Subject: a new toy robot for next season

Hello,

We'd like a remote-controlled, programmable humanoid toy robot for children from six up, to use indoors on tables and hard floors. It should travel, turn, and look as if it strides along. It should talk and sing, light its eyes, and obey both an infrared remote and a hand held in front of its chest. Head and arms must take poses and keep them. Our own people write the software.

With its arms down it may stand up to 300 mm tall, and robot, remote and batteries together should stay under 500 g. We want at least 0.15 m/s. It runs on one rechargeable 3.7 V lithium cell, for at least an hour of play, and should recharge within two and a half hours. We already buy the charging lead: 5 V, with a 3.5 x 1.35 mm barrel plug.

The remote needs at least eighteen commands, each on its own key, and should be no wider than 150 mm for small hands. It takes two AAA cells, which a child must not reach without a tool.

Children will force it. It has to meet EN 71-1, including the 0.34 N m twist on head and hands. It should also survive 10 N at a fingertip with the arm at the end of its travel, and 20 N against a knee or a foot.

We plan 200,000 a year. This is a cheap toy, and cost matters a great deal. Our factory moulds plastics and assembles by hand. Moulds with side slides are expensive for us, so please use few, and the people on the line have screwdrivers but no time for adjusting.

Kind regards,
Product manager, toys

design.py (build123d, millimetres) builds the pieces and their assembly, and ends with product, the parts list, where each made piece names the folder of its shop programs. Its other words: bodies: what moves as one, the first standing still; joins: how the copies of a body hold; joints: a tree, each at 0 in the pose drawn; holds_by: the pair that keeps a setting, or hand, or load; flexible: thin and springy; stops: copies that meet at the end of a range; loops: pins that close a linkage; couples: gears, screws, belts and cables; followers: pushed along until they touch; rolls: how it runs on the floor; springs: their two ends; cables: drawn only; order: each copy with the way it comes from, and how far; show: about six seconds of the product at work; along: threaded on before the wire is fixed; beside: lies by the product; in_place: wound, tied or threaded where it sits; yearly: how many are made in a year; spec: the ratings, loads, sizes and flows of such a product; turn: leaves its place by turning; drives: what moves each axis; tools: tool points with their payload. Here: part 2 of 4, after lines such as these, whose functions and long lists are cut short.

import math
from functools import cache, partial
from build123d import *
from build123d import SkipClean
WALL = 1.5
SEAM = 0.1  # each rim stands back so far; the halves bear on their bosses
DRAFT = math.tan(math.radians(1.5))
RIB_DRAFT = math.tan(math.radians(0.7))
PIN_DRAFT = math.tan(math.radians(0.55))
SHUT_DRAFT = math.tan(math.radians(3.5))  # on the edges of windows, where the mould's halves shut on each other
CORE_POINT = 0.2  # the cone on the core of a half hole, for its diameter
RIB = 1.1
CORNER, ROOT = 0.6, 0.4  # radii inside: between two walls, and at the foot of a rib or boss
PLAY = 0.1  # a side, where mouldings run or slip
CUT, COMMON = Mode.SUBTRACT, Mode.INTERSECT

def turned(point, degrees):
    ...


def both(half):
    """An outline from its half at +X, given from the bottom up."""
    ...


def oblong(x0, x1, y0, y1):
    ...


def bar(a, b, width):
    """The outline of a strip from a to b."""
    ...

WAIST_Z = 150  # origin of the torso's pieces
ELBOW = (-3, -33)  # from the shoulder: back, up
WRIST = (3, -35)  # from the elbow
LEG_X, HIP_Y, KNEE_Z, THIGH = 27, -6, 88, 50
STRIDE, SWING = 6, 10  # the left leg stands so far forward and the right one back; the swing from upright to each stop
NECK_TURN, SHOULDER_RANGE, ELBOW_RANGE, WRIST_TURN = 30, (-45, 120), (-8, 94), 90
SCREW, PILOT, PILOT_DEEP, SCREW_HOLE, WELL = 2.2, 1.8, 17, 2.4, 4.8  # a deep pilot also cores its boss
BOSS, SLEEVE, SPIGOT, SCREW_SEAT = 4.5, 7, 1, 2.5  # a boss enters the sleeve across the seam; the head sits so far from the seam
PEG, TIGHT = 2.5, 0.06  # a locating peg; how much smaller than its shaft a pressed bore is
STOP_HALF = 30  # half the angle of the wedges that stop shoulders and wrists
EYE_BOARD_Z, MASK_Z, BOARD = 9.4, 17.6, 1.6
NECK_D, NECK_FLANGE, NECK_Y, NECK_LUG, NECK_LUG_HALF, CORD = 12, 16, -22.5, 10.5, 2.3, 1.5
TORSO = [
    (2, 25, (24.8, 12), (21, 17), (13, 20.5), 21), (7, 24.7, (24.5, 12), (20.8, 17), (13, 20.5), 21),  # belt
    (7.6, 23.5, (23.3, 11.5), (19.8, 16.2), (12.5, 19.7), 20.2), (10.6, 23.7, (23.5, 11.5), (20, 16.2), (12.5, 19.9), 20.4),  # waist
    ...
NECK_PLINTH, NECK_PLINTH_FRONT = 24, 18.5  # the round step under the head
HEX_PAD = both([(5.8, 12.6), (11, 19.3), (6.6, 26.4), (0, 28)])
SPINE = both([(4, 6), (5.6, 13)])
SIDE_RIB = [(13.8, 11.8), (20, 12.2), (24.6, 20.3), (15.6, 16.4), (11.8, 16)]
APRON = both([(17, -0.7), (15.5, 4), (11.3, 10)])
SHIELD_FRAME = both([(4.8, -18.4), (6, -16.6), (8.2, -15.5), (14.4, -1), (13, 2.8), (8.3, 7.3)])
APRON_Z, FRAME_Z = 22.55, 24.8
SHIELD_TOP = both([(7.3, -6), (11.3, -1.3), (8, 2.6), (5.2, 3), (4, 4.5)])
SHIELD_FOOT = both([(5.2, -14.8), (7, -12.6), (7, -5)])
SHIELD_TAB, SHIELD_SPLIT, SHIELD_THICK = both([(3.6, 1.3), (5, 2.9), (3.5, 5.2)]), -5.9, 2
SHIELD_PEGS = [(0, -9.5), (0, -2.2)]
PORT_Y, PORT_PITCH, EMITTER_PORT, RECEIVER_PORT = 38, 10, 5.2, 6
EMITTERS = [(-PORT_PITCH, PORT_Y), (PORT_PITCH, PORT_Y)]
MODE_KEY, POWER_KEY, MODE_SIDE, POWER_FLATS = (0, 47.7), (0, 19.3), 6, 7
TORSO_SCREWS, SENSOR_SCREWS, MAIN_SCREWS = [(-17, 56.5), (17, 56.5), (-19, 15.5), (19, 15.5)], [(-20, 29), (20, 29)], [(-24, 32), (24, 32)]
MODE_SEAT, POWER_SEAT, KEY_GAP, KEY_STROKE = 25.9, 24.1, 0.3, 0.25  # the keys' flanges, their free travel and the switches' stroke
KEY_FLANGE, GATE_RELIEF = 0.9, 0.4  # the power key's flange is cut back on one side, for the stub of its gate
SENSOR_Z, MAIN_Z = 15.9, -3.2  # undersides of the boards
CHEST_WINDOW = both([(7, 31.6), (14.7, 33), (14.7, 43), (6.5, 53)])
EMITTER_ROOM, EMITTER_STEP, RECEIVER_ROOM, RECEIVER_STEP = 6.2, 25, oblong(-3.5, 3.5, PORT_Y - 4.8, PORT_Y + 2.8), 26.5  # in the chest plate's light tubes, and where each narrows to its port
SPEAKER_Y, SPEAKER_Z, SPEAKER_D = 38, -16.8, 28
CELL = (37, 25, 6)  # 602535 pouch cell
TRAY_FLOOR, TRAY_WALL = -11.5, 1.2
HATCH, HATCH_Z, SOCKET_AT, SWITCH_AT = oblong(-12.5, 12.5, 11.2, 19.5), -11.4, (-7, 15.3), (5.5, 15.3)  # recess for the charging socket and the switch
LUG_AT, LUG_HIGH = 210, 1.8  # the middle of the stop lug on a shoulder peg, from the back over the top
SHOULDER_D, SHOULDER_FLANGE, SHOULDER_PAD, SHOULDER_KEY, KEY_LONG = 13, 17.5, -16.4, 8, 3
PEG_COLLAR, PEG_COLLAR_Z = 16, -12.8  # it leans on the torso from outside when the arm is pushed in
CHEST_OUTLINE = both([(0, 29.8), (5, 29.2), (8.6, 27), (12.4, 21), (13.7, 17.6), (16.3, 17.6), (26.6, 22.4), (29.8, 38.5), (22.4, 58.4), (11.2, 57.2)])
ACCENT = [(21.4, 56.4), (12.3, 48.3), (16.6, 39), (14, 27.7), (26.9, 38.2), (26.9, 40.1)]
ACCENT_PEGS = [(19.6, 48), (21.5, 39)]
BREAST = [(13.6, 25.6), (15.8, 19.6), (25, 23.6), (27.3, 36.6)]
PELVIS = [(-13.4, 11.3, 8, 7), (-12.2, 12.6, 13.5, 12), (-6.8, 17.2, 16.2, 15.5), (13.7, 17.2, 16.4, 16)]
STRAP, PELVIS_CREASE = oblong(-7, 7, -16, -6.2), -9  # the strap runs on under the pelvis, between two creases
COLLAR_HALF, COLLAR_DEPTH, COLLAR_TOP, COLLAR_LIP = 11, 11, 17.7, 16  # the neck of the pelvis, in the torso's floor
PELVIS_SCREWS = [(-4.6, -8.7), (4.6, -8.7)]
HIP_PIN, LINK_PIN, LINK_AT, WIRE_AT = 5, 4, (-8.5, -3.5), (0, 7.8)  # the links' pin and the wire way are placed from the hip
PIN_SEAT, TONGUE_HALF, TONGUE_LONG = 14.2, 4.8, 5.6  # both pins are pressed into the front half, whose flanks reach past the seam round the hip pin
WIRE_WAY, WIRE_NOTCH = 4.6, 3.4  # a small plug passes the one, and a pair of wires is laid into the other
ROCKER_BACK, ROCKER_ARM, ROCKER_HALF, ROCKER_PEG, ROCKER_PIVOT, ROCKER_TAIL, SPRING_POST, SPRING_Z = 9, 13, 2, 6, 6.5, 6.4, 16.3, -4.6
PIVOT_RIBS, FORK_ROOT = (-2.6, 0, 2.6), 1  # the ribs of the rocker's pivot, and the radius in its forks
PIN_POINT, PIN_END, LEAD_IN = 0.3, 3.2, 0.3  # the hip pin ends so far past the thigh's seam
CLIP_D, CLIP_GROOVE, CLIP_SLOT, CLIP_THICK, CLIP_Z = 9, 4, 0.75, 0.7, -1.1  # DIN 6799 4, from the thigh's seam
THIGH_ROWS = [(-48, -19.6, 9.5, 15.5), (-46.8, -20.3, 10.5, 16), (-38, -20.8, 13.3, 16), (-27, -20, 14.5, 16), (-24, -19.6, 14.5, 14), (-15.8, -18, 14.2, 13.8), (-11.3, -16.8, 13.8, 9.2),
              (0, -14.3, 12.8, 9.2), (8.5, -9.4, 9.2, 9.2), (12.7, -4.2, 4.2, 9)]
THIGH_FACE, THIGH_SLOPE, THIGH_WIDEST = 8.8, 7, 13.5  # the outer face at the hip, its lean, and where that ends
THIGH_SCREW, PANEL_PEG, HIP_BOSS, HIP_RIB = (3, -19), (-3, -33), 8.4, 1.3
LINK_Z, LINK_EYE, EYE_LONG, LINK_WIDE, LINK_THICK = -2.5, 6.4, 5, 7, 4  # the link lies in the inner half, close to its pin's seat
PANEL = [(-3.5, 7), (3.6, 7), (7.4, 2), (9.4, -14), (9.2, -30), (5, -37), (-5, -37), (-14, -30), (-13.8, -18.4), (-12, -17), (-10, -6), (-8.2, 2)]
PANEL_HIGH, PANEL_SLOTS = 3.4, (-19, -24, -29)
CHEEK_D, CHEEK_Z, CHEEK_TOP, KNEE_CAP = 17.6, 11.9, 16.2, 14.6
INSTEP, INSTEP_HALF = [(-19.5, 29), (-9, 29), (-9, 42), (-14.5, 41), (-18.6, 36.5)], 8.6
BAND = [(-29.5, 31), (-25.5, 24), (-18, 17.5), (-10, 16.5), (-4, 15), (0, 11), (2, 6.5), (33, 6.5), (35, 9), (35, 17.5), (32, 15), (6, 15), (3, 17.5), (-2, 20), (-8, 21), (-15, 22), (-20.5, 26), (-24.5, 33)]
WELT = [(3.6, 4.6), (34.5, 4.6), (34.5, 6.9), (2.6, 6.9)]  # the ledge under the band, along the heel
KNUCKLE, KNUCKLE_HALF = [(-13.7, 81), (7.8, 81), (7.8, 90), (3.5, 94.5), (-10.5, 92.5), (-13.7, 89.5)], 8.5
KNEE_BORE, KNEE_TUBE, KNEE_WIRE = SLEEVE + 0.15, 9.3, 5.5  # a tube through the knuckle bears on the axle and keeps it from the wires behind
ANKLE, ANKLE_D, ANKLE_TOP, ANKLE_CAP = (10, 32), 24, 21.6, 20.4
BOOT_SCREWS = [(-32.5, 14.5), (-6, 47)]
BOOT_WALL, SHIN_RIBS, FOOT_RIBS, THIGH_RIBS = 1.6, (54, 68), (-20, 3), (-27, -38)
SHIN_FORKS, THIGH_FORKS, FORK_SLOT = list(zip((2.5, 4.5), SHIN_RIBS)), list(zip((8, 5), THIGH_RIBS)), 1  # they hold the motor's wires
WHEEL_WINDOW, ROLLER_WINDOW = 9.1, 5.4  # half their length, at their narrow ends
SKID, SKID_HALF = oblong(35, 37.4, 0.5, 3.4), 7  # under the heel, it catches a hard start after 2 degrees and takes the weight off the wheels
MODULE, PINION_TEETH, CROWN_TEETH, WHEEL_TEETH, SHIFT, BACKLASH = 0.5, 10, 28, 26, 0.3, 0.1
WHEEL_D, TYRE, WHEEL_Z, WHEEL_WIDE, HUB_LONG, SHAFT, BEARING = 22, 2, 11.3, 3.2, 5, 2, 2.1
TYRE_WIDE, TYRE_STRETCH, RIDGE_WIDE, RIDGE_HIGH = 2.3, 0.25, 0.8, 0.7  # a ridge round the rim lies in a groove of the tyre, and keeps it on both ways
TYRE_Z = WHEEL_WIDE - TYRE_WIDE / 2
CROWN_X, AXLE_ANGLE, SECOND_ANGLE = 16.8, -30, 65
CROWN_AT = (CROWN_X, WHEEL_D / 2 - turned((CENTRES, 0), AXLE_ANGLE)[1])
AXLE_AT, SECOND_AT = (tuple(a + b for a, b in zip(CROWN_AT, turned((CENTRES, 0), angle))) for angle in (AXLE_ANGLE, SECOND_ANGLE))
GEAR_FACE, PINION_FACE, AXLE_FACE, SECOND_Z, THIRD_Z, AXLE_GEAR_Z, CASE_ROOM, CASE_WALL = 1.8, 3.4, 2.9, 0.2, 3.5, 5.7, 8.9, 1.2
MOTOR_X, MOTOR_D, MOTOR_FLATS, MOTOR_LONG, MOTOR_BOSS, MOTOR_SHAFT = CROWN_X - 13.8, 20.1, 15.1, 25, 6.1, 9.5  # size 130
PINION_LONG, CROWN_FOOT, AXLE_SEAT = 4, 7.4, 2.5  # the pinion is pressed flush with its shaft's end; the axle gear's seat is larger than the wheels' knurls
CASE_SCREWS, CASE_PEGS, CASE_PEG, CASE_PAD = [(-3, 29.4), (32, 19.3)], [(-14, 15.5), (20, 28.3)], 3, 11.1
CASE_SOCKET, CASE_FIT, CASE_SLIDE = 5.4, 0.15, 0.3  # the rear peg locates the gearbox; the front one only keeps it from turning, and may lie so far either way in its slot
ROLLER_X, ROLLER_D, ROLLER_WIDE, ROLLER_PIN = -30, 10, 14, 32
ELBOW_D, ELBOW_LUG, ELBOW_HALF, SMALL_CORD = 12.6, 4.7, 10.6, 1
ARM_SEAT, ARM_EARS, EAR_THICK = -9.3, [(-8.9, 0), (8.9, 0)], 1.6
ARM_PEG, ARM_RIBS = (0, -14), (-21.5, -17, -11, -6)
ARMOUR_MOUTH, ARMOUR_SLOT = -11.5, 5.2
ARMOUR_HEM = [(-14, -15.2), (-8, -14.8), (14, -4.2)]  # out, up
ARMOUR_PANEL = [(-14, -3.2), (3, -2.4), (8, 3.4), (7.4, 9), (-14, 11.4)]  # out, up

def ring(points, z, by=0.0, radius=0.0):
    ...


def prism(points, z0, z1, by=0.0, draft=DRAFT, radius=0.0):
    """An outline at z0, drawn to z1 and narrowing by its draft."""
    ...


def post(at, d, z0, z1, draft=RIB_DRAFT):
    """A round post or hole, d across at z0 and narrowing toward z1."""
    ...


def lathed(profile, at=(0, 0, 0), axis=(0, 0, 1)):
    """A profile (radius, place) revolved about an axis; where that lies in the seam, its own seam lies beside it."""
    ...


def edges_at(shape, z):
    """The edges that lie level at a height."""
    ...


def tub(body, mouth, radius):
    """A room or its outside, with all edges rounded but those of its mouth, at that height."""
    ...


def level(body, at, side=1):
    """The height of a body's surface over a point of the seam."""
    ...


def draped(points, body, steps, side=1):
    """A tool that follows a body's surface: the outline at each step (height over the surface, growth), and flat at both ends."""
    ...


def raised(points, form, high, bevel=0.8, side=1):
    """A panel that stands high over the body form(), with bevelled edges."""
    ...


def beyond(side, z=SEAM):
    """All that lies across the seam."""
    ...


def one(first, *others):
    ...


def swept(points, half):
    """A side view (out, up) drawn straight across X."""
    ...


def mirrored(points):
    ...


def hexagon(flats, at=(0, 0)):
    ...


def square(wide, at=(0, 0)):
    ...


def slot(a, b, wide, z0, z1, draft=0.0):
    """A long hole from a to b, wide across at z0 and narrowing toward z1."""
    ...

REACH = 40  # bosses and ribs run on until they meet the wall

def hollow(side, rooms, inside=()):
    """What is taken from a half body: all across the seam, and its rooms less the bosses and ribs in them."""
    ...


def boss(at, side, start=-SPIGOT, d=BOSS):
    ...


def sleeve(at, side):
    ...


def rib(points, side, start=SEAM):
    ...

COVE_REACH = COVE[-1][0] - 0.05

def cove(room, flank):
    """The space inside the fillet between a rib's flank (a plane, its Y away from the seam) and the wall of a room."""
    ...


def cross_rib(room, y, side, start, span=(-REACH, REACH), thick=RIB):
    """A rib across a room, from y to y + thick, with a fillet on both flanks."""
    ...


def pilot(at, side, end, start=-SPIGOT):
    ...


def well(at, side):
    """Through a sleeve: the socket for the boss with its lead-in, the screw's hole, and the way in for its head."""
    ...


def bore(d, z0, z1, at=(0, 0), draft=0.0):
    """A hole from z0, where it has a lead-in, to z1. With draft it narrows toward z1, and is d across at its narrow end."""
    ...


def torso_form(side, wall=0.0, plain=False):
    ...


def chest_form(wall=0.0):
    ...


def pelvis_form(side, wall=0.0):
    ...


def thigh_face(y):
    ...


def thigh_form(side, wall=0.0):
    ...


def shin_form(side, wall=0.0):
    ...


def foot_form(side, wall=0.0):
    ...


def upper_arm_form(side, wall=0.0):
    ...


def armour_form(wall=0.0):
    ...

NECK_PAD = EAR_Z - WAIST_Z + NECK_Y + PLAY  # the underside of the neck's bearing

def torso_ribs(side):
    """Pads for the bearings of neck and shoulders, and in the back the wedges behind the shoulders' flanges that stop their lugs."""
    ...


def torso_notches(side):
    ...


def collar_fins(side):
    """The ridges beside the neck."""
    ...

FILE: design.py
def neck_plinth():
    """It lies level with the torso's top, and stands out where the chest falls away."""
    outline = slot((0, 3), (0, NECK_PLINTH_FRONT - NECK_PLINTH / 2), NECK_PLINTH, PLAY, 2.6)
    return outline.rotate(Axis.X, 90 + math.degrees(math.atan(DRAFT))).translate((0, TORSO[-1][0], 0))


def torso_front_rooms(wall):
    return [torso_form(1, wall, True), prism(both([(15.3 - wall, 2.5 + wall), (12 - wall, 10 - wall)]), 10, FRAME_Z - 1.3 - wall), prism(hexagon(POWER_FLATS + 2.3, POWER_KEY), 20, POWER_SEAT)]


def sensor_cups():
    """The chest plate's bosses enter these from the front; the sensor board lies on their feet."""
    z = SENSOR_Z + BOARD
    return [lathed([(0, z - 0.5), (SCREW_HOLE / 2, z - 0.5), (SCREW_HOLE / 2, z + WALL), (BOSS / 2 + PLAY, z + WALL), (BOSS / 2 + PLAY + 0.2, 30), (0, 30)], (*at, 0)) for at in SENSOR_SCREWS]


def hex_pad(play=0.0):
    return prism(HEX_PAD, 18, 26.3 + play, by=1.2 + play, draft=0.15, radius=0.8)


def buckle():
    """Its underside leans the other way, so that the core draws it from behind the tongue."""
    outline = lambda floor: [(x, max(y, floor)) for x, y in APRON]
    return Solid.make_loft([ring(outline(2.65), -1.5, 0.7), ring(outline(1.8), APRON_Z + 0.3, 0.05)], ruled=True)


@cache
def make_torso_front():
    front = partial(torso_form, 1)
    with BuildPart() as torso:
        add(front())
        add([*collar_fins(1), neck_plinth(), hex_pad(), *(raised(outline, front, 0.6) for outline in (SIDE_RIB, mirrored(SIDE_RIB)))])
        add([prism(SPINE, 17, 24.2, by=0.9, draft=0.12), buckle()])  # the belt's buckle
        flank = turned((NECK_LUG_HALF, NECK_LUG), -NECK_TURN)[0] + 0.04
        stops = [rib(oblong(hand * flank, hand * (flank + 2.1), NECK_PAD - 1.8, 61), 1, 4.5) for hand in (1, -1)]  # for the neck's lug
        posts = [boss(at, 1, SENSOR_Z + BOARD, SLEEVE) for at in SENSOR_SCREWS]
        add(hollow(1, torso_front_rooms(WALL), [*(boss(at, 1) for at in TORSO_SCREWS), *torso_ribs(1), *stops, *posts]), mode=CUT)
        add(prism(APRON, APRON_Z, APRON_Z + 1.1, draft=0.3))
        add(prism(SHIELD_FRAME, APRON_Z, FRAME_Z, draft=0.25))  # the tongue that carries the waist shield
        add([*torso_notches(1), *sensor_cups(), *(pilot(at, 1, 16) for at in TORSO_SCREWS), *(post(at, PEG + 2 * PLAY, 20, 26, 0) for at in SHIELD_PEGS)], mode=CUT)
        add([prism(CHEST_WINDOW, 18, 30, draft=-DRAFT, radius=1.5), prism(hexagon(POWER_FLATS + 3 * PLAY, POWER_KEY), 20, 28, draft=-0.01)], mode=CUT)
        add(prism(hexagon(POWER_FLATS + 1.6, POWER_KEY), 25.6, 27, draft=-0.7), mode=CUT)
    return torso.part


def floor_cove():
    """The fillet between the back's floor and its wall."""
    y, room = TORSO[0][0] + WALL, torso_form(-1, WALL, True).translate((0, -0.3, 0))
    return prism(oblong(-REACH, REACH, y - 1, y + COVE_REACH), -SEAM, -REACH, draft=-DRAFT) - cove(room, Plane((0, y, 0), x_dir=(1, 0, 0), z_dir=(0, 1, DRAFT)))


def hatch(grow=0.0):
    recess = prism(HATCH, HATCH_Z + grow, -22, by=grow, draft=-0.05, radius=1.5)
    return recess.fillet(CORNER, edges_at(recess, HATCH_Z + grow))


@cache
def make_torso_back():
    """With the speaker's grille, and a recess for the charging socket and the switch."""
    with BuildPart() as torso:
        add([torso_form(-1), *collar_fins(-1)])
        r = SPEAKER_D / 2
        seat = lathed([(r - 2, -20), (r + 1.3, -20), (r + 1.2, SPEAKER_Z + 1.6), (r + 0.35, SPEAKER_Z + 1.6), (r + PLAY, SPEAKER_Z + 1.2), (r + PLAY, SPEAKER_Z), (r - 2, SPEAKER_Z)], (0, SPEAKER_Y, 0))
        posts = [boss(at, -1, TRAY_WALL - MAIN_Z) for at in MAIN_SCREWS]
        add(hollow(-1, [torso_form(-1, WALL, True)], [*(sleeve(at, -1) for at in TORSO_SCREWS), *torso_ribs(-1), seat, hatch(WALL), floor_cove(), *posts]), mode=CUT)
        add([*torso_notches(-1), hatch(), *(well(at, -1) for at in TORSO_SCREWS), *(pilot(at, -1, 13, TRAY_WALL - MAIN_Z) for at in MAIN_SCREWS)], mode=CUT)
        with BuildSketch(Plane.XY.offset(-8)):
            with Locations((0, SPEAKER_Y)):
                Circle(1.2)
                for radius, count in ((4.6, 6), (9.2, 12)):
                    with PolarLocations(radius, count):
                        Circle(1.3)
            with Locations(SOCKET_AT):
                Circle(3.3)
            with Locations(SWITCH_AT):
                Rectangle(5.6, 2.8)
        extrude(amount=-14, mode=CUT)
    return torso.part


def chest_blank(less=0.0):
    return prism(CHEST_OUTLINE, 15, 35, by=0.9 - less, draft=0.12)


def chest_foot():
    """Blunts the plate's rim where the torso falls away under it."""
    return swept([(0, 0), (21.2, 0), (21.2, 38.5), (16.8, 59.5), (16.8, 75), (0, 75)], 45)


@cache
def make_chest_plate():
    face = chest_form()
    with BuildPart() as plate:
        add(face & chest_blank())
        add([*(raised(outline, chest_form, 0.5) for outline in (BREAST, mirrored(BREAST))), raised(both([(3.9, MODE_KEY[1] - 4), (4.6, MODE_KEY[1] + 4)]), chest_form, 0.5, 0.6)])
        add((chest_form(WALL) & chest_blank(WALL)).fuse(torso_form(1, -0.06), hex_pad(0.1)).cut(rib(square(MODE_SIDE + 2.5, MODE_KEY), 1, MODE_SEAT)), mode=CUT)
        add(chest_foot(), mode=CUT)
        add([boss(at, 1, SENSOR_Z + BOARD + WALL) & chest_form(WALL / 2) for at in SENSOR_SCREWS])
        foot = SENSOR_Z + BOARD  # each emitter and the receiver has a black tube of its own that stands on the sensor board, so that only an echo passes between them
        tubes = [*(post(at, EMITTER_ROOM + 2, foot, REACH, -PIN_DRAFT) for at in EMITTERS), prism(RECEIVER_ROOM, foot, REACH, by=1, draft=-PIN_DRAFT, radius=1.2)]
        add([tube & chest_form(0.6 * WALL) for tube in tubes])
        add([*(post(at, EMITTER_ROOM, foot - 0.5, EMITTER_STEP, PIN_DRAFT) for at in EMITTERS), prism(RECEIVER_ROOM, foot - 0.5, RECEIVER_STEP, draft=PIN_DRAFT)], mode=CUT)
        for x, d, rim in ((-PORT_PITCH, EMITTER_PORT, 6.8), (0, RECEIVER_PORT, 9.8), (PORT_PITCH, EMITTER_PORT, 6.8)):
            top, step = level(face, (x, PORT_Y)), EMITTER_STEP if x else RECEIVER_STEP
            add(lathed([(0, step), (d / 2, step), (d / 2 + 0.06, top - 0.9), (rim / 2 - 0.5, top - 0.7), (rim / 2, top + 0.1), (rim / 2, 35), (0, 35)], (x, PORT_Y, 0)), mode=CUT)
        add([prism(square(MODE_SIDE + 3 * PLAY, MODE_KEY), 25, 33, draft=-0.01, radius=0.6), *(pilot(at, 1, 26.5, SENSOR_Z + BOARD + WALL) for at in SENSOR_SCREWS)], mode=CUT)
        add([post(at, PEG + PLAY, 22, 33, 0) for at in ACCENT_PEGS + mirrored(ACCENT_PEGS)], mode=CUT)
    return plate.part


@cache
def make_chest_accent_left():
    with BuildPart() as accent:
        add(draped(ACCENT, chest_form(), [(-1.5, 0.5), (2.2, -0.5)]) & chest_form(-1.15))
        add(chest_form(-0.05), mode=CUT)
        add([post(at, PEG, level(chest_form(), at) + 0.45, level(chest_form(), at) - 2, 0) for at in ACCENT_PEGS])
    return accent.part


TACT_Z = SENSOR_Z + BOARD + 5  # the top of the tactile switches


def chest_key(outline, flange, top, relief=0.0):
    """A key with a flange behind its wall and a stem down to its switch."""
    with BuildPart() as key:
        add(prism(outline, flange - 1, flange, by=KEY_FLANGE, radius=0.8))
        if relief:
            add(prism(oblong(-5, 5, max(y for _, y in outline) + KEY_FLANGE - relief, 8), flange - 1.2, flange + 0.2, draft=-DRAFT), mode=CUT)
        add(prism(outline, flange - 0.5, top - 0.4, draft=0.01, radius=0.5))
        add(Solid.make_loft([ring(outline, top - 0.4, -0.01 * (top - flange + 0.1), 0.5), ring(outline, top, -0.5, 0.5)], ruled=True))
        add(prism(outline, flange - 1.5, top - 1.3, by=-1.2), mode=CUT)  # cored
        add(prism(oblong(-0.6, 0.6, -1.5, 1.5), top - 1, TACT_Z + KEY_GAP, draft=PIN_DRAFT))
        add(prism(oblong(-0.6, 0.6, -2.9, 2.9), top - 1, flange - 1, by=-0.01, draft=PIN_DRAFT))
    return key.part


@cache
def make_mode_key():
    return chest_key(square(MODE_SIDE), MODE_SEAT, 30.9)


@cache
def make_power_key():
    return chest_key(hexagon(POWER_FLATS), POWER_SEAT, 27.2, GATE_RELIEF)


@cache
def make_waist_shield():
    with BuildPart() as shield:
        top = FRAME_Z + SHIELD_THICK
        add([prism(SHIELD_TOP, FRAME_Z, top, draft=0.12), prism(SHIELD_FOOT, FRAME_Z, top - 0.2, draft=0.12)])
        add([prism(SHIELD_TAB, top - 0.5, top + 0.2, draft=-0.7), swept([(top - 0.8, SHIELD_SPLIT), (top + 0.2, SHIELD_SPLIT + 0.7), (top + 0.2, SHIELD_SPLIT - 0.7)], 12)], mode=CUT)
        add([post(at, PEG, FRAME_Z + 0.5, 19.8, 0) for at in SHIELD_PEGS])
    return shield.part


def tray_pocket(grow=0.0):
    outline = oblong(-CELL[0] / 2, CELL[0] / 2, SPEAKER_Y - CELL[1] / 2, SPEAKER_Y + CELL[1] / 2)
    pocket = prism(outline, TRAY_FLOOR + TRAY_WALL - grow, MAIN_Z + 1, by=0.5 + grow, draft=-RIB_DRAFT, radius=grow and CORNER + grow)
    return pocket if grow else tub(pocket, MAIN_Z + 1, CORNER)


def tray_notch():
    """For the cell's leads."""
    return prism(oblong(17, 22, SPEAKER_Y + 2, SPEAKER_Y + 8), MAIN_Z - 4.5, 0, draft=-0.05)

@cache
def make_cell_tray():
    """Holds the cell, presses the speaker's rim onto its seat, and carries the main board."""
    with BuildPart() as tray:
        add(tray_pocket(TRAY_WALL) - beyond(-1, -MAIN_Z))
        add(prism(oblong(-27, 27, MAIN_SCREWS[0][1] - 3, MAIN_SCREWS[0][1] + 3), MAIN_Z, MAIN_Z - TRAY_WALL, radius=2))
        r = SPEAKER_D / 2
        add(lathed([(r - 1.6, TRAY_FLOOR + 0.5), (r - 0.3, TRAY_FLOOR + 0.5), (r - 0.4, SPEAKER_Z + 1.1), (r - 1.5, SPEAKER_Z + 1.1)], (0, SPEAKER_Y, 0)))
        fillet(edges_at(tray, TRAY_FLOOR).filter_by(GeomType.CIRCLE).filter_by(lambda edge: edge.radius > r / 2), ROOT)
        add([tray_pocket(), *(post(at, SCREW_HOLE, 0, -6, 0) for at in MAIN_SCREWS)], mode=CUT)
        add(tray_notch(), mode=CUT)
        add(prism(oblong(-2.5, 2.5, SPEAKER_Y - r - 1, SPEAKER_Y - r + 3), TRAY_FLOOR - 0.8, -20, draft=-0.05), mode=CUT)  # the speaker's leads
    return tray.part


# ---------------------------------------------------------------- pelvis
ROCKER_SEAT = ROCKER_HALF + 2 * PLAY - ROCKER_BACK  # the washer bears on the pivot, and leaves the rocker free


def pelvis_collar(side, wall=0.0):
    """The neck of the pelvis; with wall, the way through it."""
    return prism(oblong(-COLLAR_HALF, COLLAR_HALF, 9, COLLAR_TOP + 2 * wall), -side * 1.5, side * (COLLAR_DEPTH - wall), by=-wall, draft=SHUT_DRAFT if wall else 0.009)


def pelvis_notches(side):
    """The wire way in the seam, and in the back the open notches for the front's tongues and the thighs' pegs."""
    wire_way = Solid.make_cylinder(WIRE_NOTCH / 2, 40, Plane((-20, WIRE_AT[1], 0), x_dir=(0, 0.8, 0.6), z_dir=(1, 0, 0)))
    notch = lambda hand: prism(oblong(hand * PIN_SEAT, hand * 19, -TONGUE_HALF, TONGUE_HALF), -ROCKER_BACK - ROCKER_PEG / 2 - 0.4, 1, by=PLAY, draft=-SHUT_DRAFT)
    return [wire_way, *(notch(hand) for hand in (1, -1) if side < 0)]


def pin_seats(hand):
    """The holes for both pins in one flank, with a lead-in; outside the piece they join, as the slide that forms them does."""
    flank = PELVIS[-1][1]
    hole = lambda d, y, z: lathed([(0, 13), ((d - TIGHT) / 2, 13), ((d - TIGHT) / 2, flank - 0.6), (d / 2 + 0.5, flank + 0.1), (d / 2 + 0.5, 30), (0, 30)], (0, y, z), (hand, 0, 0))
    return one(swept(oblong(-4, 12, -6, 4), 5).translate((hand * 25.5, 0, 0)), hole(HIP_PIN, 0, 0), hole(LINK_PIN, LINK_AT[1], -LINK_AT[0]))


def pelvis_half(side, inside):
    form = partial(pelvis_form, side)
    with BuildPart() as pelvis:
        add([form(), pelvis_collar(side)])
        add(prism(oblong(-COLLAR_HALF - 2, COLLAR_HALF + 2, COLLAR_LIP, COLLAR_TOP - 0.1), -side * 1.5, side * (COLLAR_DEPTH + 1), draft=0.009))  # lip inside the torso
        crease = level(form(), (10, PELVIS_CREASE), side)
        add(swept([(side * (crease + z), PELVIS_CREASE + y) for z, y in ((-0.5, 0), (2, 2.2), (2, -1.4))], 20), mode=CUT)
        add(form(-0.5) & prism(STRAP, -side, side * 18))
        add(hollow(side, [form(WALL), pelvis_collar(side, WALL)], inside), mode=CUT)
        add(pelvis_notches(side), mode=CUT)
    return pelvis.part


@cache
def make_pelvis_front():
    """It carries both pins, so that the legs are hung and their wires laid while the pelvis is open."""
    pads = [rib(oblong(hand * PIN_SEAT, hand * 16.5, LINK_AT[1] - 3.8, TONGUE_HALF + 0.2), 1) for hand in (1, -1)]
    pads += [rib(oblong(x - 1.8, x + 1.8, -13, y), 1, SEAM + 0.1) for x, y in PELVIS_SCREWS]
    pegs = [(x, y + WAIST_Z - KNEE_Z - THIGH) for x, y in SHIELD_PEGS]
    with BuildPart() as pelvis:
        add(pelvis_half(1, [*(boss(at, 1) for at in PELVIS_SCREWS), *pads]))
        add([prism(oblong(hand * (PIN_SEAT + PLAY), hand * (PELVIS[-1][1] - 0.05), -TONGUE_HALF, TONGUE_HALF), 0.5, -TONGUE_LONG, draft=0.009) for hand in (1, -1)])
        add([*(pilot(at, 1, 13.5) for at in PELVIS_SCREWS), *(post(at, PEG + PLAY, 12, 18, 0) for at in pegs), pin_seats(1), pin_seats(-1)], mode=CUT)
    return pelvis.part


@cache
def make_pelvis_back():
    """With the rocker's pivot, which ribs tie to the roof and the screws' sleeves, and the post of its spring."""
    posts = [boss((0, 0), -1, ROCKER_BACK + ROCKER_HALF + PLAY, ROCKER_PIVOT + 1.5), boss((0, 0), -1, -ROCKER_SEAT, ROCKER_PIVOT), boss((0, SPRING_POST), -1, -SPRING_Z - 4, 2)]
    ribs = [rib(bar((x, PELVIS_SCREWS[0][1] if x else 0), (x, PELVIS[-1][0]), HIP_RIB), -1, ROCKER_BACK + ROCKER_HALF + 3 * PLAY) for x in PIVOT_RIBS]
    with BuildPart() as pelvis:
        add(pelvis_half(-1, [*(sleeve(at, -1) for at in PELVIS_SCREWS), *posts, *ribs]))
        add([*(well(at, -1) for at in PELVIS_SCREWS), pilot((0, 0), -1, 14.2, -ROCKER_SEAT)], mode=CUT)
    return pelvis.part


@cache
def make_rocker():
    """Its forks take the pegs of the thighs, so that one leg swings back as the other swings forward."""
    gap = ROCKER_PEG / 2 + 0.05
    fork = [(ROCKER_ARM + 1.6, gap + 2), (ROCKER_ARM + 1.6, gap + 0.3), (ROCKER_ARM, gap), (ROCKER_ARM - 2.4, gap + 0.3)]
    half = [(0, gap + 0.3), (ROCKER_ARM - 6.5, gap + 0.3), (ROCKER_ARM - 2.8, gap + 3.7), *fork]
    arm = [*half, *((x, -y) for x, y in reversed(half))]
    with BuildPart() as rocker:
        with BuildSketch(Plane.XY.offset(-ROCKER_HALF)) as outline:
            Polygon(*arm[::-1], align=None)
            fillet(outline.vertices().sort_by_distance((fork[-1][0], 0, 0))[:2], FORK_ROOT)
            mirror(about=Plane.YZ)
            Circle(ROCKER_PIVOT / 2 + 2.1)
            SlotCenterPoint((0, ROCKER_TAIL / 2), (0, ROCKER_TAIL), 3)
            Circle(ROCKER_PIVOT / 2 + 0.13, mode=CUT)
        extrude(amount=2 * ROCKER_HALF)
        add(post((0, ROCKER_TAIL), 2, 1, ROCKER_BACK + SPRING_Z + 4))
    return rocker.part


# ---------------------------------------------------------------- thigh: side 1 is the outer half of the left leg
KNEE = (0, -THIGH)
STEM, STEM_LONG = 4.4, 3  # centres a cap on a knee or an ankle while its cement sets


def knee_notches(side):
    """Room under the thigh for the shin's knuckle and its hubs."""
    return [prism(oblong(-15.8, 8.5, -50, -45), side * (KNUCKLE_HALF + 0.7), -side, draft=-SHUT_DRAFT), post(KNEE, CHEEK_D + 0.1, side * CHEEK_Z, -side, -SHUT_DRAFT)]


def cheek(side):
    return post(KNEE, CHEEK_D, side * CHEEK_Z, side * (CHEEK_TOP if side > 0 else CHEEK_TOP + 1.2), 0.24)


def ring_recess(at, inner, outer, z, side):
    return lathed([(inner / 2, z), (outer / 2, z), (outer / 2 + 0.8, z + 4), (inner / 2 - 0.4, z + 4)], (*at, 0), (0, 0, side))


def stem_hole(at, top):
    return lathed([(0, top - STEM_LONG - 0.3), (STEM / 2 + PLAY - 0.03, top - STEM_LONG - 0.3), (STEM / 2 + PLAY, top - 0.4), (STEM / 2 + 0.6, top + 0.2), (0, top + 0.2)], (*at, 0))


def thigh_ribs(side):
    """Across the thigh, and from the hip's bearing to the screw's boss and the walls."""
    room, ends = thigh_form(side, WALL), [(0, 14)] if side > 0 else [(-10, 8), (10, 8), (ROCKER_BACK, 0)]
    heading = math.degrees(math.atan2(*THIGH_SCREW[::-1]))
    spine = cross_rib(room.rotate(Axis.Z, -heading), -HIP_RIB / 2, side, 2, (0, math.hypot(*THIGH_SCREW)), HIP_RIB).rotate(Axis.Z, heading)
    return [*(cross_rib(room, y, side, 5) for y in THIGH_RIBS), spine, *(rib(bar((0, 0), end, HIP_RIB), side, 2) for end in ends)]


def wire_forks(places, side):
    """Tabs on the ribs that reach past the seam."""
    return [rib(oblong(x - 2, x + 2, y + PLAY, y + RIB), side, -1.8) for x, y in places]


def fork_slots(places, side):
    return [prism(oblong(x - FORK_SLOT / 2, x + FORK_SLOT / 2, y - 1, y + RIB + 1), side * 1.1, -side * 2.5, draft=-0.06) for x, y in places]


def swung(at, spare):
    """The ends of a slot in the thigh round a place of the pelvis."""
    return turned(at, SWING - spare), turned(at, spare - SWING)


def knee_axle(side):
    """Half of it, with a lead-in."""
    r = SLEEVE / 2
    return lathed([(0, SEAM), (r - LEAD_IN, SEAM), (r, SEAM + LEAD_IN), (r + RIB_DRAFT * CHEEK_Z, CHEEK_Z + 0.5), (0, CHEEK_Z + 0.5)], (*KNEE, 0), (0, 0, side))


@cache
def make_thigh_outer_left():
    mouth = CLIP_Z + CLIP_THICK / 2 + 2 * PLAY
    with BuildPart() as thigh:
        add(thigh_form(1))
        add(hollow(1, [thigh_form(1, WALL)], [sleeve(THIGH_SCREW, 1), boss((0, 0), 1, mouth, HIP_BOSS), *thigh_ribs(1)]), mode=CUT)
        add(knee_notches(1), mode=CUT)
        add(cheek(1))
        add([knee_axle(1), post(KNEE, BOSS, -SPIGOT, 1, -RIB_DRAFT)])
        add(bore(HIP_PIN + PLAY, mouth, PIN_END + 3 * PLAY), mode=CUT)  # the hip's second bearing
        add([well(THIGH_SCREW, 1), pilot(KNEE, 1, 11.4), pilot((0, 0), 1, 12, PIN_END), post(PANEL_PEG, PEG + 2 * PLAY, 9, 16, 0), stem_hole(KNEE, CHEEK_TOP), ring_recess(KNEE, 7.4, 11.6, CHEEK_TOP - 1.8, 1)], mode=CUT)
    return thigh.part


THRUST_Z = PELVIS[-1][1] + PLAY - LEG_X  # the ring that the thigh leans on the pelvis with


@cache
def make_thigh_inner_left():
    face, peg, peg_end = -THIGH_ROWS[7][3], (ROCKER_BACK, 0), ROCKER_ARM - 1.4 - LEG_X
    with BuildPart() as thigh:
        add(thigh_form(-1))
        add([post((0, 0), HIP_BOSS + 0.6, face + 0.5, THRUST_Z), post(peg, ROCKER_PEG, face + 5, peg_end, PIN_DRAFT)])  # thrust ring and rocker peg
        bosses = [boss(THIGH_SCREW, -1), boss((0, 0), -1, CLIP_THICK / 2 + PLAY - CLIP_Z, HIP_BOSS), boss(peg, -1, 2.2, ROCKER_PEG - 0.4), boss(KNEE, -1, CHEEK_Z - 0.6, CHEEK_D + 2)]
        add(hollow(-1, [thigh_form(-1, WALL)], [*bosses, *thigh_ribs(-1), *wire_forks(THIGH_FORKS, -1)]), mode=CUT)
        add(knee_notches(-1), mode=CUT)
        add(cheek(-1))
        add(knee_axle(-1))
        spare = math.degrees(0.15 / math.hypot(*LINK_AT))  # the links' pin meets the ends of its slot: the leg's stops
        add([slot(*swung(LINK_AT, spare), LINK_PIN + 0.3, -5.5, -11), slot(*swung(WIRE_AT, 0), WIRE_WAY, -6, -11), bore(HIP_PIN + PLAY, THRUST_Z, 1, draft=-PIN_DRAFT), post(peg, 2.4, -1, peg_end + WALL, PIN_DRAFT)], mode=CUT)
        add([well(KNEE, -1), pilot(THIGH_SCREW, -1, 12), ring_recess(KNEE, 8, 11.4, CHEEK_TOP - 1, -1), *fork_slots(THIGH_FORKS, -1)], mode=CUT)
    return thigh.part


def on_thigh(shape):
    return shape.rotate(Axis.X, -THIGH_SLOPE).translate((0, 0, THIGH_FACE + 0.03))


def panel_room(wall):
    outline = [p for k, p in enumerate(PANEL) if k not in (8, 9)]
    return on_thigh(prism(outline, -0.5, PANEL_HIGH - wall, by=0.2 - wall, draft=0.4))


@cache
def make_thigh_panel_left():
    with BuildPart() as panel:
        add(on_thigh(prism(PANEL, 0, PANEL_HIGH, draft=0.42, radius=1.2)))
        add(panel_room(WALL) - post((0, 0), SLEEVE + 0.5, 0, 20, 0), mode=CUT)
        add(post(PANEL_PEG, PEG, thigh_face(PANEL_PEG[1]) + 2.6, thigh_face(PANEL_PEG[1]) - 2.2, 0))
        add([post((0, 0), SCREW_HOLE, 5, 15, 0), post((0, 0), WELL - 0.2, THIGH_FACE + 1.4, 15, -DRAFT)], mode=CUT)
        top = lambda tool: on_thigh(tool.translate((0, 0, PANEL_HIGH)))
        add([top(prism(bar((-8, y - 2), (2, y + 2), 1.3), -0.5, 0.5, draft=-0.4, radius=0.5)) for y in PANEL_SLOTS], mode=CUT)
        add(top(prism([(-7.4, -4), (-2.5, -14.5), (-9, -17.5)], -0.4, 0.5, draft=-0.4, radius=0.4)), mode=CUT)
    return panel.part


def disc_cap(d):
    """A ring round a cone with a dimple, on a stem."""
    r = d / 2
    with BuildPart() as cap:
        with BuildSketch(Plane.XZ):
            Polygon((0, -STEM_LONG), (STEM / 2 - 0.4, -STEM_LONG), (STEM / 2, 0.4 - STEM_LONG), (STEM / 2, 0), (r, 0), (r - 0.3, 1.9), (0.8 * r, 1.9), (0.74 * r, 1), (0.58 * r, 1), (0.36 * r, 2), (1.3, 2), (1, 1 - STEM_LONG), (0, 1 - STEM_LONG), align=None)
        revolve(axis=Axis.Z)
    return cap.part


@cache
def make_knee_cap():
    return disc_cap(KNEE_CAP)


@cache
def make_ankle_cap():
    return disc_cap(ANKLE_CAP)


@cache
def make_leg_link():
    """Parallel to the thigh, it keeps the boot level; it is widest where it would buckle."""
    with BuildPart() as link:
        with BuildSketch():
            Polygon(*both([(2, -THIGH), (LINK_WIDE / 2, -0.7 * THIGH), (LINK_WIDE / 2, -0.3 * THIGH), (2, 0)]), align=None)
        extrude(amount=LINK_THICK / 2, both=True)
        add([post((0, y), LINK_EYE, 0, side * EYE_LONG / 2) for y in (0, -THIGH) for side in (1, -1)])
        add([bore(LINK_PIN + PLAY, side * EYE_LONG / 2, 0, (0, y)) for y in (0, -THIGH) for side in (1, -1)], mode=CUT)
    return link.part


# ---------------------------------------------------------------- boot: shin and foot in one
LINK_FOOT = (LINK_AT[0], KNEE_Z + LINK_AT[1])
ROLLER_AT = (ROLLER_X, ROLLER_D / 2)


def boot_rooms(side, wall):
    thick = wall * BOOT_WALL / WALL  # shin and foot carry the robot
    return [shin_form(side, thick), foot_form(side, thick), prism([(x, y - 3 * (y < 82)) for x, y in KNUCKLE], -side * 1.7, side * (KNUCKLE_HALF - wall), by=-0.9 * wall, radius=2 - wall),
            prism([(x + 4 * (x > -10), y - 4 * (y < 30)) for x, y in INSTEP], -side * 1.6, side * (INSTEP_HALF - wall), by=-wall), post(ANKLE, ANKLE_D - 3 - 2 * wall, side * 10, side * (ANKLE_TOP - wall - (side < 0)), 0.1)]


def boot_notches(side):
    """Windows for the wheels and the roller, and the way for link and wires."""
    notch = lambda outline, deep: prism(outline, side * deep, -side, draft=-SHUT_DRAFT)
    window = lambda x, half, deep: notch(oblong(x - half, x + half, 0, 4.5), deep)
    ways = [notch(oblong(KNEE_WIRE - 2.2, KNEE_WIRE + 1, 89.6, 96), 1.4), *[notch([(-11.85, 87.15), (-5.05, 88.45), (-3.2, 96), (-14.2, 96)], LINK_THICK / 2 + 0.4 - LINK_Z)] * (side < 0)]
    return [window(AXLE_AT[0], WHEEL_WINDOW, WHEEL_Z + WHEEL_WIDE + 0.6), window(ROLLER_X, ROLLER_WINDOW, ROLLER_WIDE / 2 + 0.2), *ways]


def knee_scallop(side, grow=0.0):
    return post((0, KNEE_Z), CHEEK_D + 0.8 + 2 * grow, side * (CHEEK_Z - 0.2 - grow), side * 22, -0.1)


def case_sockets(d, z0, z1, draft):
    """For the gearbox's pegs: a slot at the front, which points at the round one at the rear; z1 is for each of them."""
    front, rear = map(Vector, CASE_PEGS)
    slide = (rear - front).normalized() * CASE_SLIDE
    return [slot(front - slide, front + slide, d, z0, z1[0], draft), post(CASE_PEGS[1], d, z0, z1[1], draft)]


def boot_half(side, inside, holes):
    foot = partial(foot_form, side)
    with BuildPart() as boot:
        add(foot())
        add(foot(-0.3) & prism(BAND, -side * 1.8, side * 27, draft=0.01))
        add(foot(-0.9) & prism(WELT, side * 8, side * 27, draft=0.01))
        add(shin_form(side) - knee_scallop(side))
        add([prism(KNUCKLE, -side * 1.7, side * KNUCKLE_HALF, radius=2), prism(INSTEP, -side * 1.6, side * INSTEP_HALF, radius=1.5), post(ANKLE, ANKLE_D + 2, side * 12, side * (ANKLE_TOP + (side < 0)), 0.25)])
        add([post((0, KNEE_Z), 10, side * 7.5, side * (CHEEK_Z - 0.2)), prism(INSTEP, side * 7, side * (INSTEP_HALF + 2.4), by=-1.2, draft=0.5)])
        add(prism(SKID, -side * 1.4, side * SKID_HALF, radius=0.8))
        eye = side * LINK_Z + EYE_LONG / 2 + 2 * PLAY  # the link's eye lies between two bosses, which a web ties to the wall and to the knee's tube
        sockets = [*case_sockets(CASE_SOCKET, side * (CASE_PAD + PLAY), [side * REACH] * 2, -RIB_DRAFT), boss(ROLLER_AT, side, ROLLER_WIDE / 2 + 0.2, 4.8), knee_scallop(side, WALL),
                   boss(LINK_FOOT, side, eye, LINK_EYE), rib(bar((-14, LINK_FOOT[1]), (-4, LINK_FOOT[1] + 1), 2.4), side, eye + PLAY), rib(oblong(-3, 3.2, KNEE_Z + 3, 95), side, 2 * SEAM)]
        ribs = [*(cross_rib(shin_form(side, BOOT_WALL), y, side, 6) for y in SHIN_RIBS), *(cross_rib(foot(BOOT_WALL).rotate(Axis.Z, 90), x, side, 13.5, (-21, 0)).rotate(Axis.Z, -90) for x in FOOT_RIBS)]
        add(hollow(side, boot_rooms(side, WALL), [*inside, *sockets, *ribs]), mode=CUT)
        add(boot_notches(side), mode=CUT)
        add(post((0, KNEE_Z), KNEE_TUBE, side * SEAM, side * 8, -RIB_DRAFT))
        add([*holes, post((0, KNEE_Z), KNEE_BORE, 0, side * 14, -RIB_DRAFT)], mode=CUT)
        floors = [side * (max(level(form, at, side) for form in (foot(), shin_form(side))) - 2) for at in CASE_PEGS]
        add([*case_sockets(CASE_PEG + CASE_FIT, side * 10, floors, PIN_DRAFT), post(ROLLER_AT, SHAFT + 0.3, side * 6, side * (ROLLER_PIN / 2 + 3 * PLAY), PIN_DRAFT)], mode=CUT)
    return boot.part


@cache
def make_boot_outer_left():
    with BuildPart() as boot:
        inside = [*(boss(at, 1) for at in (*BOOT_SCREWS, ANKLE)), boss(ANKLE, 1, ANKLE_TOP - STEM_LONG - 2, SLEEVE), *wire_forks(SHIN_FORKS, 1)]
        add(boot_half(1, inside, [*(pilot(at, 1, 13) for at in (*BOOT_SCREWS, ANKLE)), stem_hole(ANKLE, ANKLE_TOP), *fork_slots(SHIN_FORKS, 1)]))
        r, end = LINK_PIN / 2, 1.3 - KNUCKLE_HALF
        add(lathed([(0, 1), (r, 1), (r - 0.07, end + LEAD_IN), (r - 0.07 - LEAD_IN, end), (0, end)], (*LINK_FOOT, 0)))  # the link's lower pin
        add(post(LINK_FOOT, PILOT, end - 0.5, KNUCKLE_HALF - WALL, PIN_DRAFT), mode=CUT)  # it cores the boss
    return boot.part


@cache
def make_boot_inner_left():
    screws = (*BOOT_SCREWS, ANKLE)
    with BuildPart() as boot:
        add(boot_half(-1, [sleeve(at, -1) for at in screws], [*(well(at, -1) for at in screws), post(LINK_FOOT, LINK_PIN + 0.05, -5, 1.1 - KNUCKLE_HALF, PIN_DRAFT)]))
        add(post(ANKLE, 13.5, -ANKLE_TOP + 0.6, -26, -0.5), mode=CUT)  # the dish of the inner ankle
    return boot.part


# ---------------------------------------------------------------- wheel drive
def gear_outline(teeth, shift):
    """Involute teeth of 20 degrees, one of them on +X."""
    pitch, pressure = MODULE * teeth / 2, math.radians(20)
    base, tip, root = pitch * math.cos(pressure), pitch + MODULE * (1 + shift), pitch - MODULE * (1.25 - shift)
    involute = lambda a: math.tan(a) - a
    thick = MODULE * (math.pi / 2 + 2 * shift * math.tan(pressure)) - BACKLASH / 2
    half = lambda r: math.degrees(thick / 2 / pitch + involute(pressure) - involute(math.acos(min(base / r, 1))))
    start, edges = max(base, root), []
    for k in range(teeth):
        at = lambda r, flank, tooth=k: turned((r, 0), 360 * tooth / teeth + flank * half(r))
        for flank in (-1, 1):
            edges.append(Edge.make_three_point_arc(*(at(r, flank) for r in (start, (start + tip) / 2, tip))))
            edges += [Edge.make_line(at(root, flank), at(start, flank))] if root < start else []
        edges += [Edge.make_line(at(tip, -1), at(tip, 1)), Edge.make_line(at(root, 1), at(root, -1, k + 1))]
    return Face(Wire(edges))


def spur_gear(hole, pinion):
    with BuildPart() as gear:
        extrude(gear_outline(WHEEL_TEETH, -SHIFT), GEAR_FACE if pinion else AXLE_FACE, dir=(0, 0, 1))
        if pinion:
            extrude(gear_outline(PINION_TEETH, SHIFT), GEAR_FACE + PINION_FACE, dir=(0, 0, 1))
        add(bore(hole, 0, 10), mode=CUT)
    return gear.part


@cache
def make_second_gear():
    return spur_gear(SHAFT - TIGHT, True)


@cache
def make_third_gear():
    return spur_gear(BEARING, True)


@cache
def make_axle_gear():
    return spur_gear(AXLE_SEAT - TIGHT, False)


@cache
def make_motor_pinion():
    with BuildPart() as pinion:
        extrude(gear_outline(PINION_TEETH, SHIFT), PINION_LONG, dir=(0, 0, 1))
        add(bore(SHAFT - TIGHT, 0, 10), mode=CUT)
    return pinion.part


CROWN_PITCH = MODULE * CROWN_TEETH / 2
CROWN_ROOT = -MODULE * (PINION_TEETH / 2 + SHIFT + 1.25)  # under the motor's axis


@cache
def make_crown_gear():
    tooth = lambda r, root, tip: Wire.make_polygon([(r, -root / 2, CROWN_ROOT - 0.1), (r, root / 2, CROWN_ROOT - 0.1), (r, tip / 2, CROWN_ROOT + 1.05), (r, -tip / 2, CROWN_ROOT + 1.05)])
    with BuildPart() as crown:
        add(post((0, 0), 2 * CROWN_PITCH + 1.5, CROWN_ROOT, CROWN_ROOT - CASE_WALL))
        add(post((0, 0), 4.4, CROWN_ROOT - 1, PLAY - CROWN_FOOT))
        extrude(gear_outline(PINION_TEETH, SHIFT).translate((0, 0, CROWN_ROOT - 0.1)), THIRD_Z - PLAY - CROWN_ROOT + 0.1, dir=(0, 0, 1))
        with PolarLocations(0, CROWN_TEETH):
            add(Solid.make_loft([tooth(CROWN_PITCH - 0.3, 0.9, 0.3), tooth(CROWN_PITCH + 0.7, 1.2, 0.25)], ruled=True))
        add(bore(BEARING, PLAY - CROWN_FOOT, THIRD_Z, draft=PIN_DRAFT), mode=CUT)
    return crown.part


GEAR_SHAFT = 2 * (CASE_PAD - 1.1)


def case_body(side, wall):
    """The gearbox's room, or with wall its outside: the gears' three chambers, the pinion's, and the motor's bay."""
    x, y = MOTOR_X, CROWN_AT[1]
    start = -side * (1 - wall / CASE_WALL)
    chambers = [post(at, d + 2 * wall, start, side * (CASE_ROOM + wall)) for at, d in ((CROWN_AT, 16.4), (AXLE_AT, 14.6), (SECOND_AT, 14.6))]
    bay = prism(oblong(x - MOTOR_LONG - PLAY, x + PLAY, y - MOTOR_D / 2, y + MOTOR_D / 2), start, side * (MOTOR_FLATS / 2 + 0.05 + wall), by=wall + 0.1, draft=RIB_DRAFT)
    neck = prism(oblong(x + 1.5 - wall, CROWN_X - 4, y - 4, y + 4), start, side * (4 + wall), by=wall, draft=RIB_DRAFT)
    return [tub(room, start, CORNER + wall) for room in (*chambers, bay, neck)]


def case_notches(side):
    """Seats for the motor's bosses at both ends, and a slot for its terminals."""
    rear, r = MOTOR_X - MOTOR_LONG, MOTOR_BOSS / 2 + 0.05
    seat = lambda x: lathed([(0, -CORE_POINT * MOTOR_BOSS), (r, 0), (r, 3), (0, 3)], (x, CROWN_AT[1], 0), (1, 0, 0))
    return [seat(MOTOR_X - 0.5), seat(rear - 2.5), prism(oblong(rear - 2.4, rear + 0.4, CROWN_AT[1] - 7.6, CROWN_AT[1] + 7.6), -side, side * 1.5)]


def case_half(side, ear, hole):
    with BuildPart() as case:
        add(case_body(side, CASE_WALL))
        add([post(at, 5, side * 7, side * CASE_PAD) for at in (*CASE_PEGS, CROWN_AT, AXLE_AT, SECOND_AT)])
        add([lathed([(0, 10), (CASE_PEG / 2, 10), (CASE_PEG / 2, 13.6), (CASE_PEG / 2 - 0.4, 14), (0, 14)], (*at, 0), (0, 0, side)) for at in CASE_PEGS])
        for at, toward in zip(CASE_SCREWS, ((0, -3.5), (-6, 0))):
            add([post(at, 5, 0, side * ear), prism(bar(at, (at[0] + toward[0], at[1] + toward[1]), 4.6), 0, side * (ear - 0.2), draft=RIB_DRAFT)])
        add([*case_body(side, 0), *case_notches(side)], mode=CUT)
        add(post(SECOND_AT, BOSS, side * 6, side * (CASE_ROOM + 0.3), -RIB_DRAFT))  # a long bearing for the shaft that turns
        add([*(post(at, hole, side * 8, -side, -PIN_DRAFT) for at in CASE_SCREWS), bore(BEARING, side * CASE_ROOM, side * 12, AXLE_AT), bore(BEARING, side * 6, side * (CASE_PAD - 0.9), SECOND_AT)], mode=CUT)
        if side < 0:  # the shaft that stands still is pressed home in the base
            add(post(CROWN_AT, BOSS, -CROWN_FOOT, -CASE_ROOM - 0.3, -RIB_DRAFT))
        add(bore(SHAFT - TIGHT, -CROWN_FOOT, -GEAR_SHAFT / 2, CROWN_AT) if side < 0 else bore(SHAFT + 0.05, CASE_ROOM, CASE_PAD - 0.9, CROWN_AT), mode=CUT)
    return case.part


@cache
def make_gearbox_base():
    return case_half(-1, 6, PILOT - 0.15)


@cache
def make_gearbox_lid():
    return case_half(1, 2, SCREW_HOLE)


@cache
def make_wheel():
    """Its bore is blind, and bottoms on the axle's end."""
    rim, low, high = WHEEL_D / 2 - TYRE, TYRE_Z - RIDGE_WIDE / 2, TYRE_Z + RIDGE_WIDE / 2
    ridge = [(rim, low), (rim + RIDGE_HIGH, low), (rim + RIDGE_HIGH, high), (rim, high)]
    with BuildPart() as wheel:
        with BuildSketch(Plane.XZ):
            Polygon(((SHAFT - TIGHT) / 2, 0.3), (SHAFT / 2 + 0.3, 0), (rim - 0.05, 0), *ridge, (rim - 0.05, WHEEL_WIDE - 0.4), (rim - 0.4, WHEEL_WIDE), (rim - 1.2, WHEEL_WIDE), (rim - 1.3, 1.3), (2.4, 1.3), (2.3, HUB_LONG + 1),
                    (0, HUB_LONG + 1), (0, HUB_LONG), ((SHAFT - TIGHT) / 2, HUB_LONG), align=None)
        revolve(axis=Axis.Z)
    return wheel.part


@cache
def make_tyre():
    inside = WHEEL_D / 2 - TYRE - TYRE_STRETCH  # stretched 3 % over the rim
    with BuildPart() as tyre:
        with BuildSketch(Plane.XZ) as section:
            with Locations((inside, TYRE_Z)):
                Rectangle(TYRE + TYRE_STRETCH, TYRE_WIDE, align=(Align.MIN, Align.CENTER))
                Rectangle(RIDGE_HIGH, RIDGE_WIDE, align=(Align.MIN, Align.CENTER), mode=CUT)
            fillet(section.vertices().group_by(Axis.X)[-1], 0.8)
        revolve(axis=Axis.Z)
    return tyre.part


@cache
def make_toe_roller():
    r, half, bore = ROLLER_D / 2, ROLLER_WIDE / 2, SHAFT / 2 + PLAY
    with BuildPart() as roller:
        with BuildSketch(Plane.XZ):
            upper = [(r - 0.1, half - 0.6), (r - 0.4, half - 0.2), (r - 1.2, half - 0.2), (r - 1.3, 0.7), (bore + 1.2, 0.7), (bore + 1.1, half)]
            Polygon((r, 0), *upper, (bore - 0.04, half), (bore + 0.1, -half), *((x, -z) for x, z in reversed(upper)), align=None)
        revolve(axis=Axis.Z)
    return roller.part


def steel_pin(d, long, grooves=(), collars=()):
    """Cut from wire, its middle at the origin."""
    with BuildPart() as pin:
        Cylinder(d / 2, long)
        chamfer(pin.edges().filter_by(GeomType.CIRCLE), PIN_POINT)
        for across, start, end in collars:
            add(post((0, 0), across, start, end, 0))
        for z in grooves:
            add(lathed(oblong(CLIP_GROOVE / 2, d, z - CLIP_SLOT / 2, z + CLIP_SLOT / 2)), mode=CUT)
    return pin.part


# The collars that the gears are pressed against: diameter, from, to
SHAFT_COLLARS, AXLE_COLLARS = [(3, SECOND_Z - 0.7, SECOND_Z)], [(3.4, AXLE_GEAR_Z - 0.8, AXLE_GEAR_Z), (AXLE_SEAT, AXLE_GEAR_Z, AXLE_GEAR_Z + AXLE_FACE)]
# Straight knurls, which raise the wire by 0.1 and bite into what is pressed on, are drawn smooth
SHAFT_KNURLS, PIN_KNURLS = [(SECOND_Z + 0.5, SECOND_Z + GEAR_FACE + PINION_FACE)], [(PIN_SEAT, PELVIS[-1][1] - 0.6)]
AXLE_KNURLS = [(-WHEEL_Z - HUB_LONG + 0.5, -WHEEL_Z - 0.5), (AXLE_GEAR_Z + LEAD_IN, AXLE_GEAR_Z + AXLE_FACE), (WHEEL_Z + 0.5, WHEEL_Z + HUB_LONG - 0.5)]
CLIP_X = LEG_X + CLIP_Z


@cache
def make_hip_pin():
    return steel_pin(HIP_PIN, 2 * (LEG_X + PIN_END), (-CLIP_X, CLIP_X))


@cache
def make_link_pin():
    return steel_pin(LINK_PIN, 2 * (LEG_X + 1.5))


@cache
def make_gear_shaft():
    return steel_pin(SHAFT, GEAR_SHAFT)


@cache
def make_knurled_shaft():
    return steel_pin(SHAFT, GEAR_SHAFT, collars=SHAFT_COLLARS)


@cache
def make_axle():
    return steel_pin(SHAFT, 2 * (WHEEL_Z + HUB_LONG), collars=AXLE_COLLARS)


@cache
def make_roller_pin():
    return steel_pin(SHAFT, ROLLER_PIN)


# ---------------------------------------------------------------- arm: side 1 is the outer half of the left arm
def elbow_gap(side):
    """Between the upper arm's cheeks, for the forearm's lug."""
    return post(ELBOW, ELBOW_D + 0.4, side * (ELBOW_LUG + 0.2), -side * 3, -SHUT_DRAFT)


def upper_arm_rooms(side, wall):
    return [upper_arm_form(side, wall), post(ELBOW, ELBOW_D - 1.7 * wall, -side, side * (ELBOW_HALF - wall))]

def upper_arm_half(side, inside):
    with BuildPart() as arm:
        add(upper_arm_form(side))
        add([post(ELBOW, ELBOW_D, side * 3, side * ELBOW_HALF), prism(oblong(ARM_EARS[0][0], ARM_EARS[1][0], -2.6, 2.6), -side * 1.2, side * (EAR_THICK - 0.1))])
        ribs = [rib(oblong(-RIB / 2, RIB / 2, ARM_RIBS[0], -1), side, 0.4), *(cross_rib(upper_arm_form(side, WALL), y - RIB / 2, side, 0.3) for y in ARM_RIBS)]  # they stiffen its neck
        backing = rib([tuple(Vector(ELBOW) + Vector(turned((ELBOW_D / 2 - 0.5, 0), 30 - 30 * k))) for k in range(9)], side, ELBOW_LUG)  # solid behind the elbow's rim
        add(hollow(side, upper_arm_rooms(side, WALL), [*ribs, backing, *inside]), mode=CUT)
        add([post(at, 4.3, 0, side * EAR_THICK) for at in ARM_EARS])  # the ears bear on each other under the armour's screws
        add([elbow_gap(side), *(post(at, SCREW_HOLE, -3, 3, 0) for at in ARM_EARS)], mode=CUT)
        add(post(ELBOW, SLEEVE, side * SEAM, side * (ELBOW_HALF - 1), -RIB_DRAFT))  # the elbow's axle
    return arm.part


@cache
def make_upper_arm_outer_left():
    with BuildPart() as arm:
        add(upper_arm_half(1, [boss(ARM_PEG, 1, SEAM)]))
        add(post(ELBOW, BOSS, -SPIGOT, 1, -RIB_DRAFT))
        add([pilot(ELBOW, 1, ELBOW_HALF - 1.5), post(ARM_PEG, PEG + 2 * PLAY, -1, 5, PIN_DRAFT), ring_recess(ELBOW, 7, 8.2, ELBOW_HALF - 0.4, 1)], mode=CUT)
    return arm.part


@cache
def make_upper_arm_inner_left():
    with BuildPart() as arm:
        add(upper_arm_half(-1, [boss((0, 0), -1, 0.2), boss(ARM_PEG, -1, -1.9, PEG)]))
        add(prism(hexagon(SHOULDER_KEY), ARM_SEAT + 1.4, ARM_SEAT - KEY_LONG, draft=0.01))  # keys the shoulder peg
        add([well(ELBOW, -1), post((0, 0), PILOT, -14, 1, PIN_DRAFT), ring_recess(ELBOW, 7.6, 8.8, ELBOW_HALF - 0.4, -1)], mode=CUT)
    return arm.part


PEG_FLOOR = ARM_SEAT - KEY_LONG - PLAY - WALL


@cache
def make_shoulder_peg():
    """Turns in the torso's seam, with the wall between its flange and its collar."""
    r, flange = SHOULDER_D / 2, SHOULDER_PAD - PLAY
    with BuildPart() as peg:
        with BuildSketch(Plane.XZ):
            Polygon((SCREW_HOLE / 2, ARM_SEAT), (SCREW_HOLE / 2, PEG_FLOOR), (r - WALL - 0.05, PEG_FLOOR), (r - WALL + 0.05, flange - WALL), (SHOULDER_FLANGE / 2, flange - WALL), (SHOULDER_FLANGE / 2, flange), (r, flange),
                    (r, PEG_COLLAR_Z), (PEG_COLLAR / 2, PEG_COLLAR_Z), (PEG_COLLAR / 2, PEG_COLLAR_Z + WALL), (r, PEG_COLLAR_Z + WALL), (r - 0.07, ARM_SEAT - 0.5), (r - 0.5, ARM_SEAT), align=None)
        revolve(axis=Axis.Z)
        half = 180 - STOP_HALF - (SHOULDER_RANGE[1] - SHOULDER_RANGE[0]) / 2
        with BuildSketch(Plane.XZ.rotated((0, 0, LUG_AT - half))):  # the stop lug
            root, tip = flange - WALL + 0.1, flange - WALL - LUG_HIGH
            Polygon((r - WALL + 0.1, root), (r - WALL + 0.15, tip), (SHOULDER_FLANGE / 2 - 0.1, tip), (SHOULDER_FLANGE / 2 - 0.05, root), align=None)
        revolve(axis=Axis.Z, revolution_arc=2 * half)
        add(prism(hexagon(SHOULDER_KEY + PLAY), PEG_FLOOR + WALL, ARM_SEAT + 1, draft=-0.01), mode=CUT)
    return peg.part


def armour_hem():
    return swept([*ARMOUR_HEM, (14, -20), (-14, -20)], 20)


def armour_slot():
    return prism(both([(ARMOUR_SLOT, -12), (ARMOUR_SLOT, 1.5), (2.6, 5.6)]), 5, 14, draft=-SHUT_DRAFT, radius=1.5)


@cache
def make_shoulder_armour():
    with BuildPart() as armour:
        add(armour_form())
        flanks = [Solid.extrude(Face(Wire.make_polygon([(hand * 6.5, y, z) for z, y in ARMOUR_PANEL])), (hand * 12, 0, 0)) for hand in (1, -1)]
        add([armour_form(-0.6) & flank for flank in flanks])
        add(armour_form(WALL).cut(*(post(at, BOSS, EAR_THICK, 15, -RIB_DRAFT) for at in ARM_EARS)).fuse(beyond(1, ARMOUR_MOUTH)), mode=CUT)
        add([armour_hem(), *(pilot(at, 1, 7.2, EAR_THICK) for at in ARM_EARS)], mode=CUT)
        add(armour_slot(), mode=CUT)
    return armour.part


def cheek_gap(side, grow=0.0):
    return post((0, 0), ELBOW_D + 0.6 + 2 * grow, side * (ELBOW_LUG - 5 * grow), side * 14, -RIB_DRAFT)


WRIST_PAD = WRIST[1] + 3.2
